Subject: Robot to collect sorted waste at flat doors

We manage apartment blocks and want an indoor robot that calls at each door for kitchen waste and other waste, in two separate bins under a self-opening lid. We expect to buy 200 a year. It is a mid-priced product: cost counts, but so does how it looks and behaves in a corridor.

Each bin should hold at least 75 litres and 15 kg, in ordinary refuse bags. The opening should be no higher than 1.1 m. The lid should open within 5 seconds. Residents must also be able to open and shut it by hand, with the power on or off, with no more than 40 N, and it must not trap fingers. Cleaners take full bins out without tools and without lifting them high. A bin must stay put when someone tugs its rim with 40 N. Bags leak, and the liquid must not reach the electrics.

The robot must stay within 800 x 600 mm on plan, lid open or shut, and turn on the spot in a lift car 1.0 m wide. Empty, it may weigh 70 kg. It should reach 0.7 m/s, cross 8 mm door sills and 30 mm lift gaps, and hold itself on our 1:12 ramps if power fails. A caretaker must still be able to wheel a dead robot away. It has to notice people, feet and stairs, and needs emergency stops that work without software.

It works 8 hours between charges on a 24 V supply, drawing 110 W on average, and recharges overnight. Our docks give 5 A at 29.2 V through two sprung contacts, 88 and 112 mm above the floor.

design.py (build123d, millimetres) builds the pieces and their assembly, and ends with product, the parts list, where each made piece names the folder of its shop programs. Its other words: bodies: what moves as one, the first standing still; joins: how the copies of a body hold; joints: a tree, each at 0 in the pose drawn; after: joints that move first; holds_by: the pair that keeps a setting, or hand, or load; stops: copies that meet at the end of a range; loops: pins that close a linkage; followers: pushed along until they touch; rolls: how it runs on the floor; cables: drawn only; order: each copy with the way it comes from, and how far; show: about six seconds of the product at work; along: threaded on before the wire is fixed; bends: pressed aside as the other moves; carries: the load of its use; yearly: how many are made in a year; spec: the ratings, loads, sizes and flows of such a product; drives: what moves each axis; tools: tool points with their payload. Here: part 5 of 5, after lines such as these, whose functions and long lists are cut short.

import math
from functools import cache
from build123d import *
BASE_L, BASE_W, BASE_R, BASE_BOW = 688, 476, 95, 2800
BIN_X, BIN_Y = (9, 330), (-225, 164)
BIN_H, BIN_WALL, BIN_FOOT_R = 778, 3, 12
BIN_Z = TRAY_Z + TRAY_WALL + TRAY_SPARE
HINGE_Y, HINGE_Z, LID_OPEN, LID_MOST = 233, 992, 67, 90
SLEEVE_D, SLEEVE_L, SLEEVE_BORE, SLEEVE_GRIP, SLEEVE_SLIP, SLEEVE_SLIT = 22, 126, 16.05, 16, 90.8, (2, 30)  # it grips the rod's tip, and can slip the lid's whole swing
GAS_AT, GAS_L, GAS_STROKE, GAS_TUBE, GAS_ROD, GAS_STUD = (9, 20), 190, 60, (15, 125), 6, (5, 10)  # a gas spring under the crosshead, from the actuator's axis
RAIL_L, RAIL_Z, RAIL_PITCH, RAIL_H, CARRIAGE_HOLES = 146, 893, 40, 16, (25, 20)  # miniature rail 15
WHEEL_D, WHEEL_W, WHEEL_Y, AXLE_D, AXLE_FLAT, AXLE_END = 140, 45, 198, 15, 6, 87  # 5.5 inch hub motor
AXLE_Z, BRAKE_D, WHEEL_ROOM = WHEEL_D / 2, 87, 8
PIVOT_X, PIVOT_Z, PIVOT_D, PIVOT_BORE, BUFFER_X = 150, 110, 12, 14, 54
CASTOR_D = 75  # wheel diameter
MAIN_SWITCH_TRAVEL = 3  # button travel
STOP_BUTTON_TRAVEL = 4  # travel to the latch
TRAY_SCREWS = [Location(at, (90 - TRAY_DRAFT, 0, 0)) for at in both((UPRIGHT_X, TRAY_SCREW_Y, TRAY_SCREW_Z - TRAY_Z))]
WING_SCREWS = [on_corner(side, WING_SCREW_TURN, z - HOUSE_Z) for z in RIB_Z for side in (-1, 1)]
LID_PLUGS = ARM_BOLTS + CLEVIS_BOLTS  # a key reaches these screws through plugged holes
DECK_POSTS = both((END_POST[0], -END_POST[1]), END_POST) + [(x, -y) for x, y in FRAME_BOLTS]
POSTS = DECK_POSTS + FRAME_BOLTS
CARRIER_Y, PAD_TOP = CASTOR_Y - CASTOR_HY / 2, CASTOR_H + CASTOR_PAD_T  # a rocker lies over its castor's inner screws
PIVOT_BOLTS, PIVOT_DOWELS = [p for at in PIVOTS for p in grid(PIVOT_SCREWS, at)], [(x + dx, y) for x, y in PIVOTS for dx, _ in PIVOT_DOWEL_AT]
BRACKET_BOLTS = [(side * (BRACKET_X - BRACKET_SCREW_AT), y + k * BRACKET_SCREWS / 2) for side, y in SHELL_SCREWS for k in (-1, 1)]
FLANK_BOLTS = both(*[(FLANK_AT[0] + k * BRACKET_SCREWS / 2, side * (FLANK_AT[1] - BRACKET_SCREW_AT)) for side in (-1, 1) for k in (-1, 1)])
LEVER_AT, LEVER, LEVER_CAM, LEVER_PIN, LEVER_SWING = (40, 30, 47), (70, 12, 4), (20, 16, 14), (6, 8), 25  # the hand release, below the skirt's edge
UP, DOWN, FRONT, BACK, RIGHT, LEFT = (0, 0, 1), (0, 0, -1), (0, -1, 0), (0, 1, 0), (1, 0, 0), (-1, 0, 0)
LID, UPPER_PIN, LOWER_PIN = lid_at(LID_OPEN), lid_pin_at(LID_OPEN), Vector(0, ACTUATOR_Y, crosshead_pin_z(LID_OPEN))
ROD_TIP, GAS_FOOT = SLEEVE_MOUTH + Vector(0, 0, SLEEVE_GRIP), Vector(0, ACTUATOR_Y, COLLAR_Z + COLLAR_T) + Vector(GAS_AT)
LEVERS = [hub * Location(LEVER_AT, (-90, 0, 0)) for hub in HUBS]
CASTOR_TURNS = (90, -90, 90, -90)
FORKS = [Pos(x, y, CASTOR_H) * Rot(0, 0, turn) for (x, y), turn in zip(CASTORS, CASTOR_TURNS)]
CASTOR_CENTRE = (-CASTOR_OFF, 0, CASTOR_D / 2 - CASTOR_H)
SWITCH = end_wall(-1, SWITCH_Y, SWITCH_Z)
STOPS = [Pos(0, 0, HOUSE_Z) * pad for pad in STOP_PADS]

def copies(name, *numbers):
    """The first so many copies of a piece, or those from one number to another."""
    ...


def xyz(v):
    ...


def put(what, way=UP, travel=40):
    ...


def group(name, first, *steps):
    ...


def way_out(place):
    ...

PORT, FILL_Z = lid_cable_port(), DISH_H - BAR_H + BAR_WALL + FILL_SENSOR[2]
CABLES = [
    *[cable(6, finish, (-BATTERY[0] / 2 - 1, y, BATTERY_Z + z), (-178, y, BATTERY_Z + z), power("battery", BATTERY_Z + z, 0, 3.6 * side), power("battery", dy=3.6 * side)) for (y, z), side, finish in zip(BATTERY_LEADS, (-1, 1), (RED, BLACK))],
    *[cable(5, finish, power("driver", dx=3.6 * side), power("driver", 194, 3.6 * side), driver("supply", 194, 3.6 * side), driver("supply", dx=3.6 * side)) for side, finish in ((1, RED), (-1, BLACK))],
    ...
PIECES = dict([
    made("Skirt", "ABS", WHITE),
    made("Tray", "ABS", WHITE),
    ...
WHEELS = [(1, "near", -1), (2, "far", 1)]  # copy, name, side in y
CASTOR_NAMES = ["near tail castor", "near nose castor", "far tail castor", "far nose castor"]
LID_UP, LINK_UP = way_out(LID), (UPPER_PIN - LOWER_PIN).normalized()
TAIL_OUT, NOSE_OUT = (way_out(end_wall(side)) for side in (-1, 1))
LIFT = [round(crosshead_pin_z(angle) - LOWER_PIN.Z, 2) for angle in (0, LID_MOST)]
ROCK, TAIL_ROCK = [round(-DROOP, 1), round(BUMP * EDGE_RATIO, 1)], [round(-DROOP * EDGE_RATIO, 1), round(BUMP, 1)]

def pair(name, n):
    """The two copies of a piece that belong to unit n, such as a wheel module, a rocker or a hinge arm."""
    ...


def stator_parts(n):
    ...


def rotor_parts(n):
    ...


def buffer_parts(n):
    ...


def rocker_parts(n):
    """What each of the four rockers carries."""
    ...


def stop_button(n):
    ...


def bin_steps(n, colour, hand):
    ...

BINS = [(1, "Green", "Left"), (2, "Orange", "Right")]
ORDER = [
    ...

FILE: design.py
    put(copies("Bracket screw", len(BRACKET_BOLTS + FLANK_BOLTS)), DOWN),
    put(copies("Post", len(POSTS)), UP, 150),
    put(copies("Post screw", len(POSTS)), DOWN),
    group("deck", "Deck-1", put(copies("Laser scanner", 2), DOWN), put(copies("Scanner screw", 8)), put(copies("Trunk bushing", 2) + ["Deck lip-1"])),
    put("@deck", UP, 60),
    put(copies("Deck screw", len(DECK_POSTS))),
    group("charge block", "Charge block-1", put(copies("Charge contact", 2), TAIL_OUT), put(copies("Contact screw", 4) + copies("Terminal spacer", 2), -TAIL_OUT),
          *[put([f"Charge lug-{n}", f"Charge lug sleeve-{n}"], -TAIL_OUT) for n in (1, 2)], put(copies("Terminal washer", 2), -TAIL_OUT), put(copies("Terminal screw", 2), -TAIL_OUT)),
    group("base shell", "Skirt-1", put("Bumper-1", NOSE_OUT), put("Bumper-2", TAIL_OUT), put(["@charge block", *copies("Cliff sensor", 2)], -TAIL_OUT),
          put(copies("Charge block screw", 2), TAIL_OUT), put(copies("Charge block nut", 2), -TAIL_OUT)),
    put("@base shell", UP, 180),
    put(["Main switch body-1", "Main switch button-1"], TAIL_OUT, 50),
    {"put": ["Main switch nut-1"], "path": [xyz(-35 * TAIL_OUT), [0, -50, 62], [110, 0, 0], [0, 0, 100]]},
    put(copies("Skirt screw", 2) + copies("Ultrasonic sensor", 3), NOSE_OUT),
    put(copies("Skirt screw", 3, 4) + copies("Ultrasonic sensor", 4, 5), TAIL_OUT),
    group("rear frame", "Cross rail-1", put("Upright-1", LEFT), put("Upright-2", RIGHT), put(copies("Frame foot", 2), DOWN), put("Head plate-1"), put("Spine-1", BACK), put(copies("Actuator ear", 2) + copies("Tray boss", 2), FRONT),
          put(copies("Cover boss", 6) + copies("Wing rib", 4), BACK), put("Cable stay-1", LEFT), put("Cable stay-2", RIGHT), put(copies("Upright nut", 6), FRONT), put(copies("Hinge dowel", 4), BACK)),
    put("@rear frame", UP, 60),
    put(copies("Frame bolt", 4)),
    put(["Trunk tie-1", "Aerial tie-1"], FRONT),
    put(copies("Tie screw", 2), FRONT),
    put(["Rail-1", "Carriage-1"], FRONT, 60),
    put([f"Rail screw-{n}" for n in (1, 2, 4)], FRONT),
    {**put("Rail screw-3", FRONT), "aside": {"Carriage-1": [0, 0, -RAIL_PITCH]}},
    group("crosshead", "Crosshead-1", put(copies("Lid stop pin", 2))),
    put("@crosshead", FRONT, 60),
    put(copies("Crosshead screw", 4), FRONT, 60),
    group("guide", "Guide collar-1", put("Lid-shut sensor-1", UP, 50), put("Sensor nut-1"), put("Sensor nut-2", DOWN)),
    group("sleeve", "Slip sleeve-1", put("Rod magnet-1"), put(copies("Sleeve spring", 2), FRONT), put(copies("Sleeve screw", 2), FRONT)),
    {"group": "actuator", "steps": [{"put": ["Actuator housing-1", "Actuator motor-1", "Actuator rod-1"]}, put("Actuator collar-1", UP, 130), put(["Gas spring rod-1", "Gas spring tube-1"]), put("@sleeve"), put("@guide", UP, 130)]},
    put("@actuator", FRONT, 90),
    put("Link pin-1", RIGHT, 50),
    put(copies("Link pin clip", 2), FRONT),
    put(copies("Collar screw", 4) + copies("Hinge block", 2), BACK),
    put(copies("Hinge block screw", 4), BACK),
    group("cap", "Housing cap-1", put("Link guard-1")),
    put("@cap", UP, 60),
    put(copies("Cap screw", 4), DOWN),
    group("link", "Clevis-1", put(["Rod end-2", "Rod end ball-2"], -LINK_UP), put("Clevis pin-1", RIGHT), put("Link nut-2", -LINK_UP), put("Link rod-1", -LINK_UP), put("Link nut-1", -LINK_UP), put(["Rod end-1", "Rod end ball-1"], -LINK_UP)),
    *[group(f"bar {n}", f"Lid bar-{n}", put(f"Fill sensor-{n}", LID_UP, 60)) for n in (1, 2)],
    *[group(f"arm {n}", f"Hinge arm-{n}", put(f"Hinge bush-{2 * n - 1}", LEFT), put(f"Hinge bush-{2 * n}", RIGHT)) for n in (1, 2)],
    group("backing", "Backing plate-1", put(copies("Lid grommet", 2), LID_UP)),
    group("lid", "Lid inner skin-1", put(["@backing", *copies("Lid block", 8)], LID_UP), put("Lid outer skin-1", LID_UP, 60), put("Shell grommet-2", way_out(LID * PORT)), put(["Gasket-1", "Safety edge-1"], -LID_UP),
          *[put(f"@{name}", -LID_UP, 60) for name in ("bar 1", "bar 2", "arm 1", "arm 2", "link")], put(copies("Bar screw", 4), -LID_UP, 60), put(copies("Arm screw", 4) + copies("Clevis screw", 2), LID_UP)),
    put("@lid", LINK_UP, 120),
    put("Hinge pin-1", LEFT, 70),
    put(["Hinge pin-2", "Link pin-2"], RIGHT, 70),
    put(copies("Hinge pin clip", 4), BACK),
    put(copies("Link pin clip", 3, 4), FRONT),
    put(copies("Lid plug", len(LID_PLUGS)), LID_UP),  # the arms' screws are tightened once the hinge pins have lined the arms up
    group("liner", "Liner-1", put("Liner seal-1", FRONT, 70)),
    put("@liner", FRONT, 120),
    put(copies("Liner screw", 4) + copies("Bin magnet", 2), FRONT),
    put(copies("Magnet screw", 2), FRONT),
    put("Battery-1", UP, 200),
    {"put": copies("Battery strap", 2), "in_place": "threaded"},
    put("Tray-1", FRONT, BASE_W),
    put(copies("Tray screw", 2), way_out(TRAY_SCREWS[0])),
    group("cover", "Rear cover-1", *stop_button(1), *stop_button(2), put(["Speaker-1", "Aerial-1"], FRONT), put("Shell grommet-1", BACK)),
    put("@cover", BACK, 200),
    put(copies("Cover screw", 6), BACK),
    *[put(f"Wing screw-{n}", way_out(place)) for n, place in enumerate(WING_SCREWS, 1)],
    *[step for one in BINS for step in bin_steps(*one)],
]

product = {
    "name": "Garbage collection delivery robot",
    "yearly": 200,
    "pieces": PIECES,
    "bodies": {
        "frame": ["Bottom plate-1"],
        **{f"{name} carrier": [f"Wheel carrier-{n}", f"Axle cap-{n}", *rocker_parts(2 * n), *pair("Axle screw", n), *stator_parts(n)] for n, name, _ in WHEELS},
        **{f"{name} tail rocker": [f"Tail rocker-{n}", *rocker_parts(2 * n - 1), *buffer_parts(n + 2)] for n, name, _ in WHEELS},
        **{f"{name} brake lever": [f"Brake lever-{n}"] for n, name, _ in WHEELS},
        **{f"{name} wheel": rotor_parts(n) for n, name, _ in WHEELS},
        **{f"{name} {part}": [f"Castor {part}-{n}"] for n, name in enumerate(CASTOR_NAMES, 1) for part in ("fork", "wheel")},
        "rod": ["Actuator rod-1"],
        "sleeve": ["Slip sleeve-1", "Rod magnet-1", *copies("Sleeve spring", 2), *copies("Sleeve screw", 2)],
        "gas spring": ["Gas spring tube-1"],
        "crosshead": ["Crosshead-1", "Carriage-1", "Rod end ball-1", "Link pin-2", *copies("Crosshead screw", 4), *copies("Lid stop pin", 2), *copies("Link pin clip", 3, 4)],
        **{f"stop button {n}": [f"Stop button head-{n}"] for n in (1, 2)},
        "main switch": ["Main switch button-1"],
        "link": ["Link rod-1", *copies("Rod end", 2), *copies("Link nut", 2)],
        "lid": ["Lid inner skin-1", "Lid outer skin-1", "Backing plate-1", "Gasket-1", "Safety edge-1", "Shell grommet-2", "Clevis-1", "Clevis pin-1", "Rod end ball-2", *copies("Lid bar", 2), *copies("Lid block", 8), *copies("Lid plug", 6),
                *copies("Fill sensor", 2), *copies("Lid grommet", 2), *copies("Bar screw", 4), *copies("Hinge arm", 2), *copies("Hinge bush", 4), *copies("Arm screw", 4), *copies("Clevis screw", 2)],
    },
    "joins": [
        # MIG fillet welds of the rear frame
        *[[f"Upright-{n}", other, "weld"] for n in (1, 2) for other in (f"Frame foot-{n}", f"Cable stay-{n}", "Cross rail-1", "Head plate-1")],
        *[["Spine-1", other, "weld"] for other in ("Cross rail-1", "Head plate-1", *copies("Actuator ear", 2))],
        *[[other, f"Upright-{k % 2 + 1}", "weld"] for k, other in enumerate(copies("Cover boss", 6) + copies("Tray boss", 2) + copies("Wing rib", 4))],
        # Rivet nuts are set after the coat
        *[[nut, f"Upright-{k % 2 + 1}", "stake"] for k, nut in enumerate(copies("Upright nut", 6))],
        *[[f"Bracket nut-{n}", f"Skirt bracket-{n}", "stake"] for n in range(1, 5)],
        # The lid is bonded with acrylic adhesive; foam, rubber and the small units are self-adhesive
        *[[other, "Lid inner skin-1", "glue"] for other in ("Lid outer skin-1", "Backing plate-1", "Gasket-1", "Safety edge-1", *copies("Lid block", 8))],
        *[[f"Fill sensor-{n}", f"Lid bar-{n}", "glue"] for n in (1, 2)],
        *[[unit, "Bottom plate-1", "glue"] for unit in copies("Floor light", 4)],
        *[[other, "Rear cover-1", "glue"] for other in ("Speaker-1", "Aerial-1")],
        *[[unit, "Skirt-1", "glue"] for unit in copies("Bumper", 2) + copies("Cliff sensor", 2)],
        ["Link guard-1", "Housing cap-1", "glue"],
        ["Liner seal-1", "Liner-1", "glue"],
        ["Deck lip-1", "Deck-1", "glue"],
        *[[bush, f"Hinge arm-{n}", "press"] for n in (1, 2) for bush in pair("Hinge bush", n)],
        *[[bush, holder, "press"] for n in (1, 2) for k, holder in ((2 * n - 1, f"Tail rocker-{n}"), (2 * n, f"Wheel carrier-{n}")) for bush in pair("Pivot bush", k)],
        *[[pin, holder, "press"] for name, count, holder in (("Pivot dowel", len(PIVOT_DOWELS), "Bottom plate-1"), ("Hinge dowel", 4, "Spine-1"), ("Lid stop pin", 2, "Crosshead-1")) for pin in copies(name, count)],
        ["Clevis pin-1", "Clevis-1", "press"],  # m6 in H7 is only a light drive fit; the edges of the inner skin's window keep the pin in until the clevis is unscrewed
        *[[sensor, "Skirt-1", "snap"] for sensor in copies("Ultrasonic sensor", 5)],
        *[[bushing, "Deck-1", "snap"] for bushing in copies("Trunk bushing", 2)],
        *[[plug, "Lid outer skin-1", "snap"] for plug in copies("Lid plug", 6)],
        *[[strap, "Battery-1", "tie"] for strap in copies("Battery strap", 2)],
        *[join for n, colour, hand in BINS for join in ([f"{colour} bin-1", "Tray-1", "rests"], [f"Bin striker-{n}", f"Bin magnet-{n}", "magnet"], [f"{hand} bag-1", f"{colour} bin-1", "rests"], [f"{hand} ring-1", f"{colour} bin-1", "snap"])],
    ],
    "joints": [
        *[{"name": f"{name} suspension", "type": "hinge", "on": "frame", "moves": f"{name} carrier", "at": [PIVOT_X, side * CARRIER_Y, PIVOT_Z], "axis": BACK, "range": ROCK} for _, name, side in WHEELS],
        *[{"name": f"{name} tail rocker", "type": "hinge", "on": "frame", "moves": f"{name} tail rocker", "at": [-PIVOT_X, side * CARRIER_Y, PIVOT_Z], "axis": FRONT, "range": TAIL_ROCK} for _, name, side in WHEELS],
        *[{"name": f"{name} brake lever", "type": "hinge", "on": f"{name} carrier", "moves": f"{name} brake lever", "at": xyz(LEVERS[n - 1].position), "axis": DOWN, "range": [0, LEVER_SWING], "holds_by": [f"Hub brake-{n}", f"Brake lever-{n}"]} for n, name, _ in WHEELS],
        *[{"name": f"{name} wheel", "type": "hinge", "on": f"{name} carrier", "moves": f"{name} wheel", "at": [0, side * WHEEL_Y, AXLE_Z], "axis": BACK} for _, name, side in WHEELS],
        *[{"name": f"{name} swivel", "type": "hinge", "on": body, "moves": f"{name} fork", "at": xyz(fork.position), "axis": UP} for name, fork, body in zip(CASTOR_NAMES, FORKS, ("near tail rocker", "near carrier", "far tail rocker", "far carrier"))],
        *[{"name": f"{name} wheel", "type": "hinge", "on": f"{name} fork", "moves": f"{name} wheel", "at": xyz((fork * Pos(CASTOR_CENTRE)).position), "axis": xyz((fork * Pos(BACK)).position - fork.position)} for name, fork in zip(CASTOR_NAMES, FORKS)],
        {"name": "lift", "type": "slide", "on": "frame", "moves": "rod", "at": xyz(ROD_TIP), "axis": UP, "range": LIFT},
        # The sleeve slips down the rod when a hand shuts the lid. As the rod next runs home, the sleeve's mouth lands on the actuator and is drawn back out
        {"name": "overload", "type": "slide", "on": "rod", "moves": "sleeve", "at": xyz(ROD_TIP), "axis": UP, "range": [-SLEEVE_SLIP, 0], "after": {"lift": LIFT[1], "release": 0}, "holds_by": ["Slip sleeve-1", "Actuator rod-1"]},
        {"name": "gas spring", "type": "slide", "on": "frame", "moves": "gas spring", "at": xyz(GAS_FOOT), "axis": UP, "range": [-GAS_STROKE, 0]},
        # The crosshead leaves the magnet when a hand lifts the lid, or something lies under it
        {"name": "release", "type": "slide", "on": "sleeve", "moves": "crosshead", "at": xyz(LOWER_PIN), "axis": UP, "range": [0, round(LIFT[1] - LIFT[0], 2)], "after": {"lift": LIFT[0], "overload": 0}, "holds_by": ["Crosshead-1", "Rod magnet-1"]},
        {"name": "link", "type": "hinge", "on": "crosshead", "moves": "link", "at": xyz(LOWER_PIN), "axis": RIGHT},
        {"name": "lid", "type": "hinge", "on": "frame", "moves": "lid", "at": [0, HINGE_Y, HINGE_Z], "axis": LEFT, "range": [-LID_OPEN, LID_MOST - LID_OPEN]},
        *[{"name": f"stop button {n}", "type": "slide", "on": "frame", "moves": f"stop button {n}", "at": xyz(place.position), "axis": xyz(-way_out(place)), "range": [0, STOP_BUTTON_TRAVEL], "holds_by": [f"Stop button body-{n}", f"Stop button head-{n}"]} for n, place in enumerate(STOPS, 1)],
        {"name": "main switch", "type": "slide", "on": "frame", "moves": "main switch", "at": xyz(SWITCH.position), "axis": xyz(-TAIL_OUT), "range": [0, MAIN_SWITCH_TRAVEL], "holds_by": ["Main switch body-1", "Main switch button-1"]},
    ],
    "loops": [{"between": ["link", "lid"], "at": xyz(UPPER_PIN), "axis": RIGHT}],
    "followers": [
        *[{"joint": f"{name} tail rocker", "between": [f"Rocker buffer-{n + 2}", f"Wheel carrier-{n}"], "toward": -1} for n, name, _ in WHEELS],  # the robot's weight keeps it there
        {"joint": "gas spring", "between": ["Gas spring tube-1", "Crosshead-1"], "toward": 1},
    ],
    "bends": [["Link guard-1", other] for other in ("Link rod-1", "Link nut-2", "Rod end-2")],
    "stops": [
        *[{"joint": f"{name} suspension", "at": ROCK[0], "between": [f"Wheel carrier-{n}", f"Rocker buffer-{n}"]} for n, name, _ in WHEELS],
        *[{"joint": f"{name} suspension", "at": ROCK[1], "between": [f"Tail rocker-{n}", f"Rocker buffer-{n + 4}"]} for n, name, _ in WHEELS],
        {"joint": "overload", "at": -SLEEVE_SLIP, "between": ["Slip sleeve-1", "Actuator rod-1"]},
        {"joint": "overload", "at": 0, "between": ["Lid stop pin-1", "Head plate-1"]},
        {"joint": "release", "at": 0, "between": ["Crosshead-1", "Rod magnet-1"]},
        {"joint": "release", "at": round(LIFT[1] - LIFT[0], 2), "between": ["Lid stop pin-1", "Head plate-1"]},
    ],

    "drives": [
        *[{"joint": f"{name} wheel", "by": [f"Hub stator-{n}", f"Hub magnet ring-{n}"], "rated": 4.8, "peak": 9.6, "speed": 650, "brake": True} for n, name, _ in WHEELS],
        {"joint": "lift", "by": ["Actuator housing-1", "Actuator rod-1"], "rated": 400, "peak": 470, "speed": 22, "brake": True},  # the lead screw locks itself
    ],
    "rolls": {"along": RIGHT, "wheels": [[f"{name} wheel", f"Tyre-{n}"] for n, name, _ in WHEELS]},
    "tools": [{"on": f"{colour} bin-1", "at": [side * sum(BIN_X) / 2, sum(BIN_Y) / 2, BIN_Z + BIN_H / 3], "payload_kg": 15} for colour, side in (("Green", -1), ("Orange", 1))],
    "carries": [{"on": [f"{colour} bin-1"], "newtons": 150} for colour in ("Green", "Orange")],
    "cables": CABLES,
    "order": ORDER,
    "show": [
        {"move": {"lift": LIFT[0], "overload": 0, "release": 0}, "seconds": 1.4},
        {"light": True, "seconds": 0.2},
        {"move": {"roll": 80, **{f"{name} swivel": -turn for name, turn in zip(CASTOR_NAMES, CASTOR_TURNS)}}, "seconds": 0.6},
        {"move": {"roll": 700, **{f"{name} wheel": round(math.degrees(620 / (CASTOR_D / 2))) for name in CASTOR_NAMES}}, "seconds": 1.8},
        {"move": {"lift": LIFT[1], "overload": 0, "release": 0}, "seconds": 1.6},
        {"move": {"lift": 0, "overload": 0, "release": 0}, "seconds": 0.6},
    ],
    "spec": {"grams": 63000, "volts": 24, "watts": 110, "run_hours": 8},
}
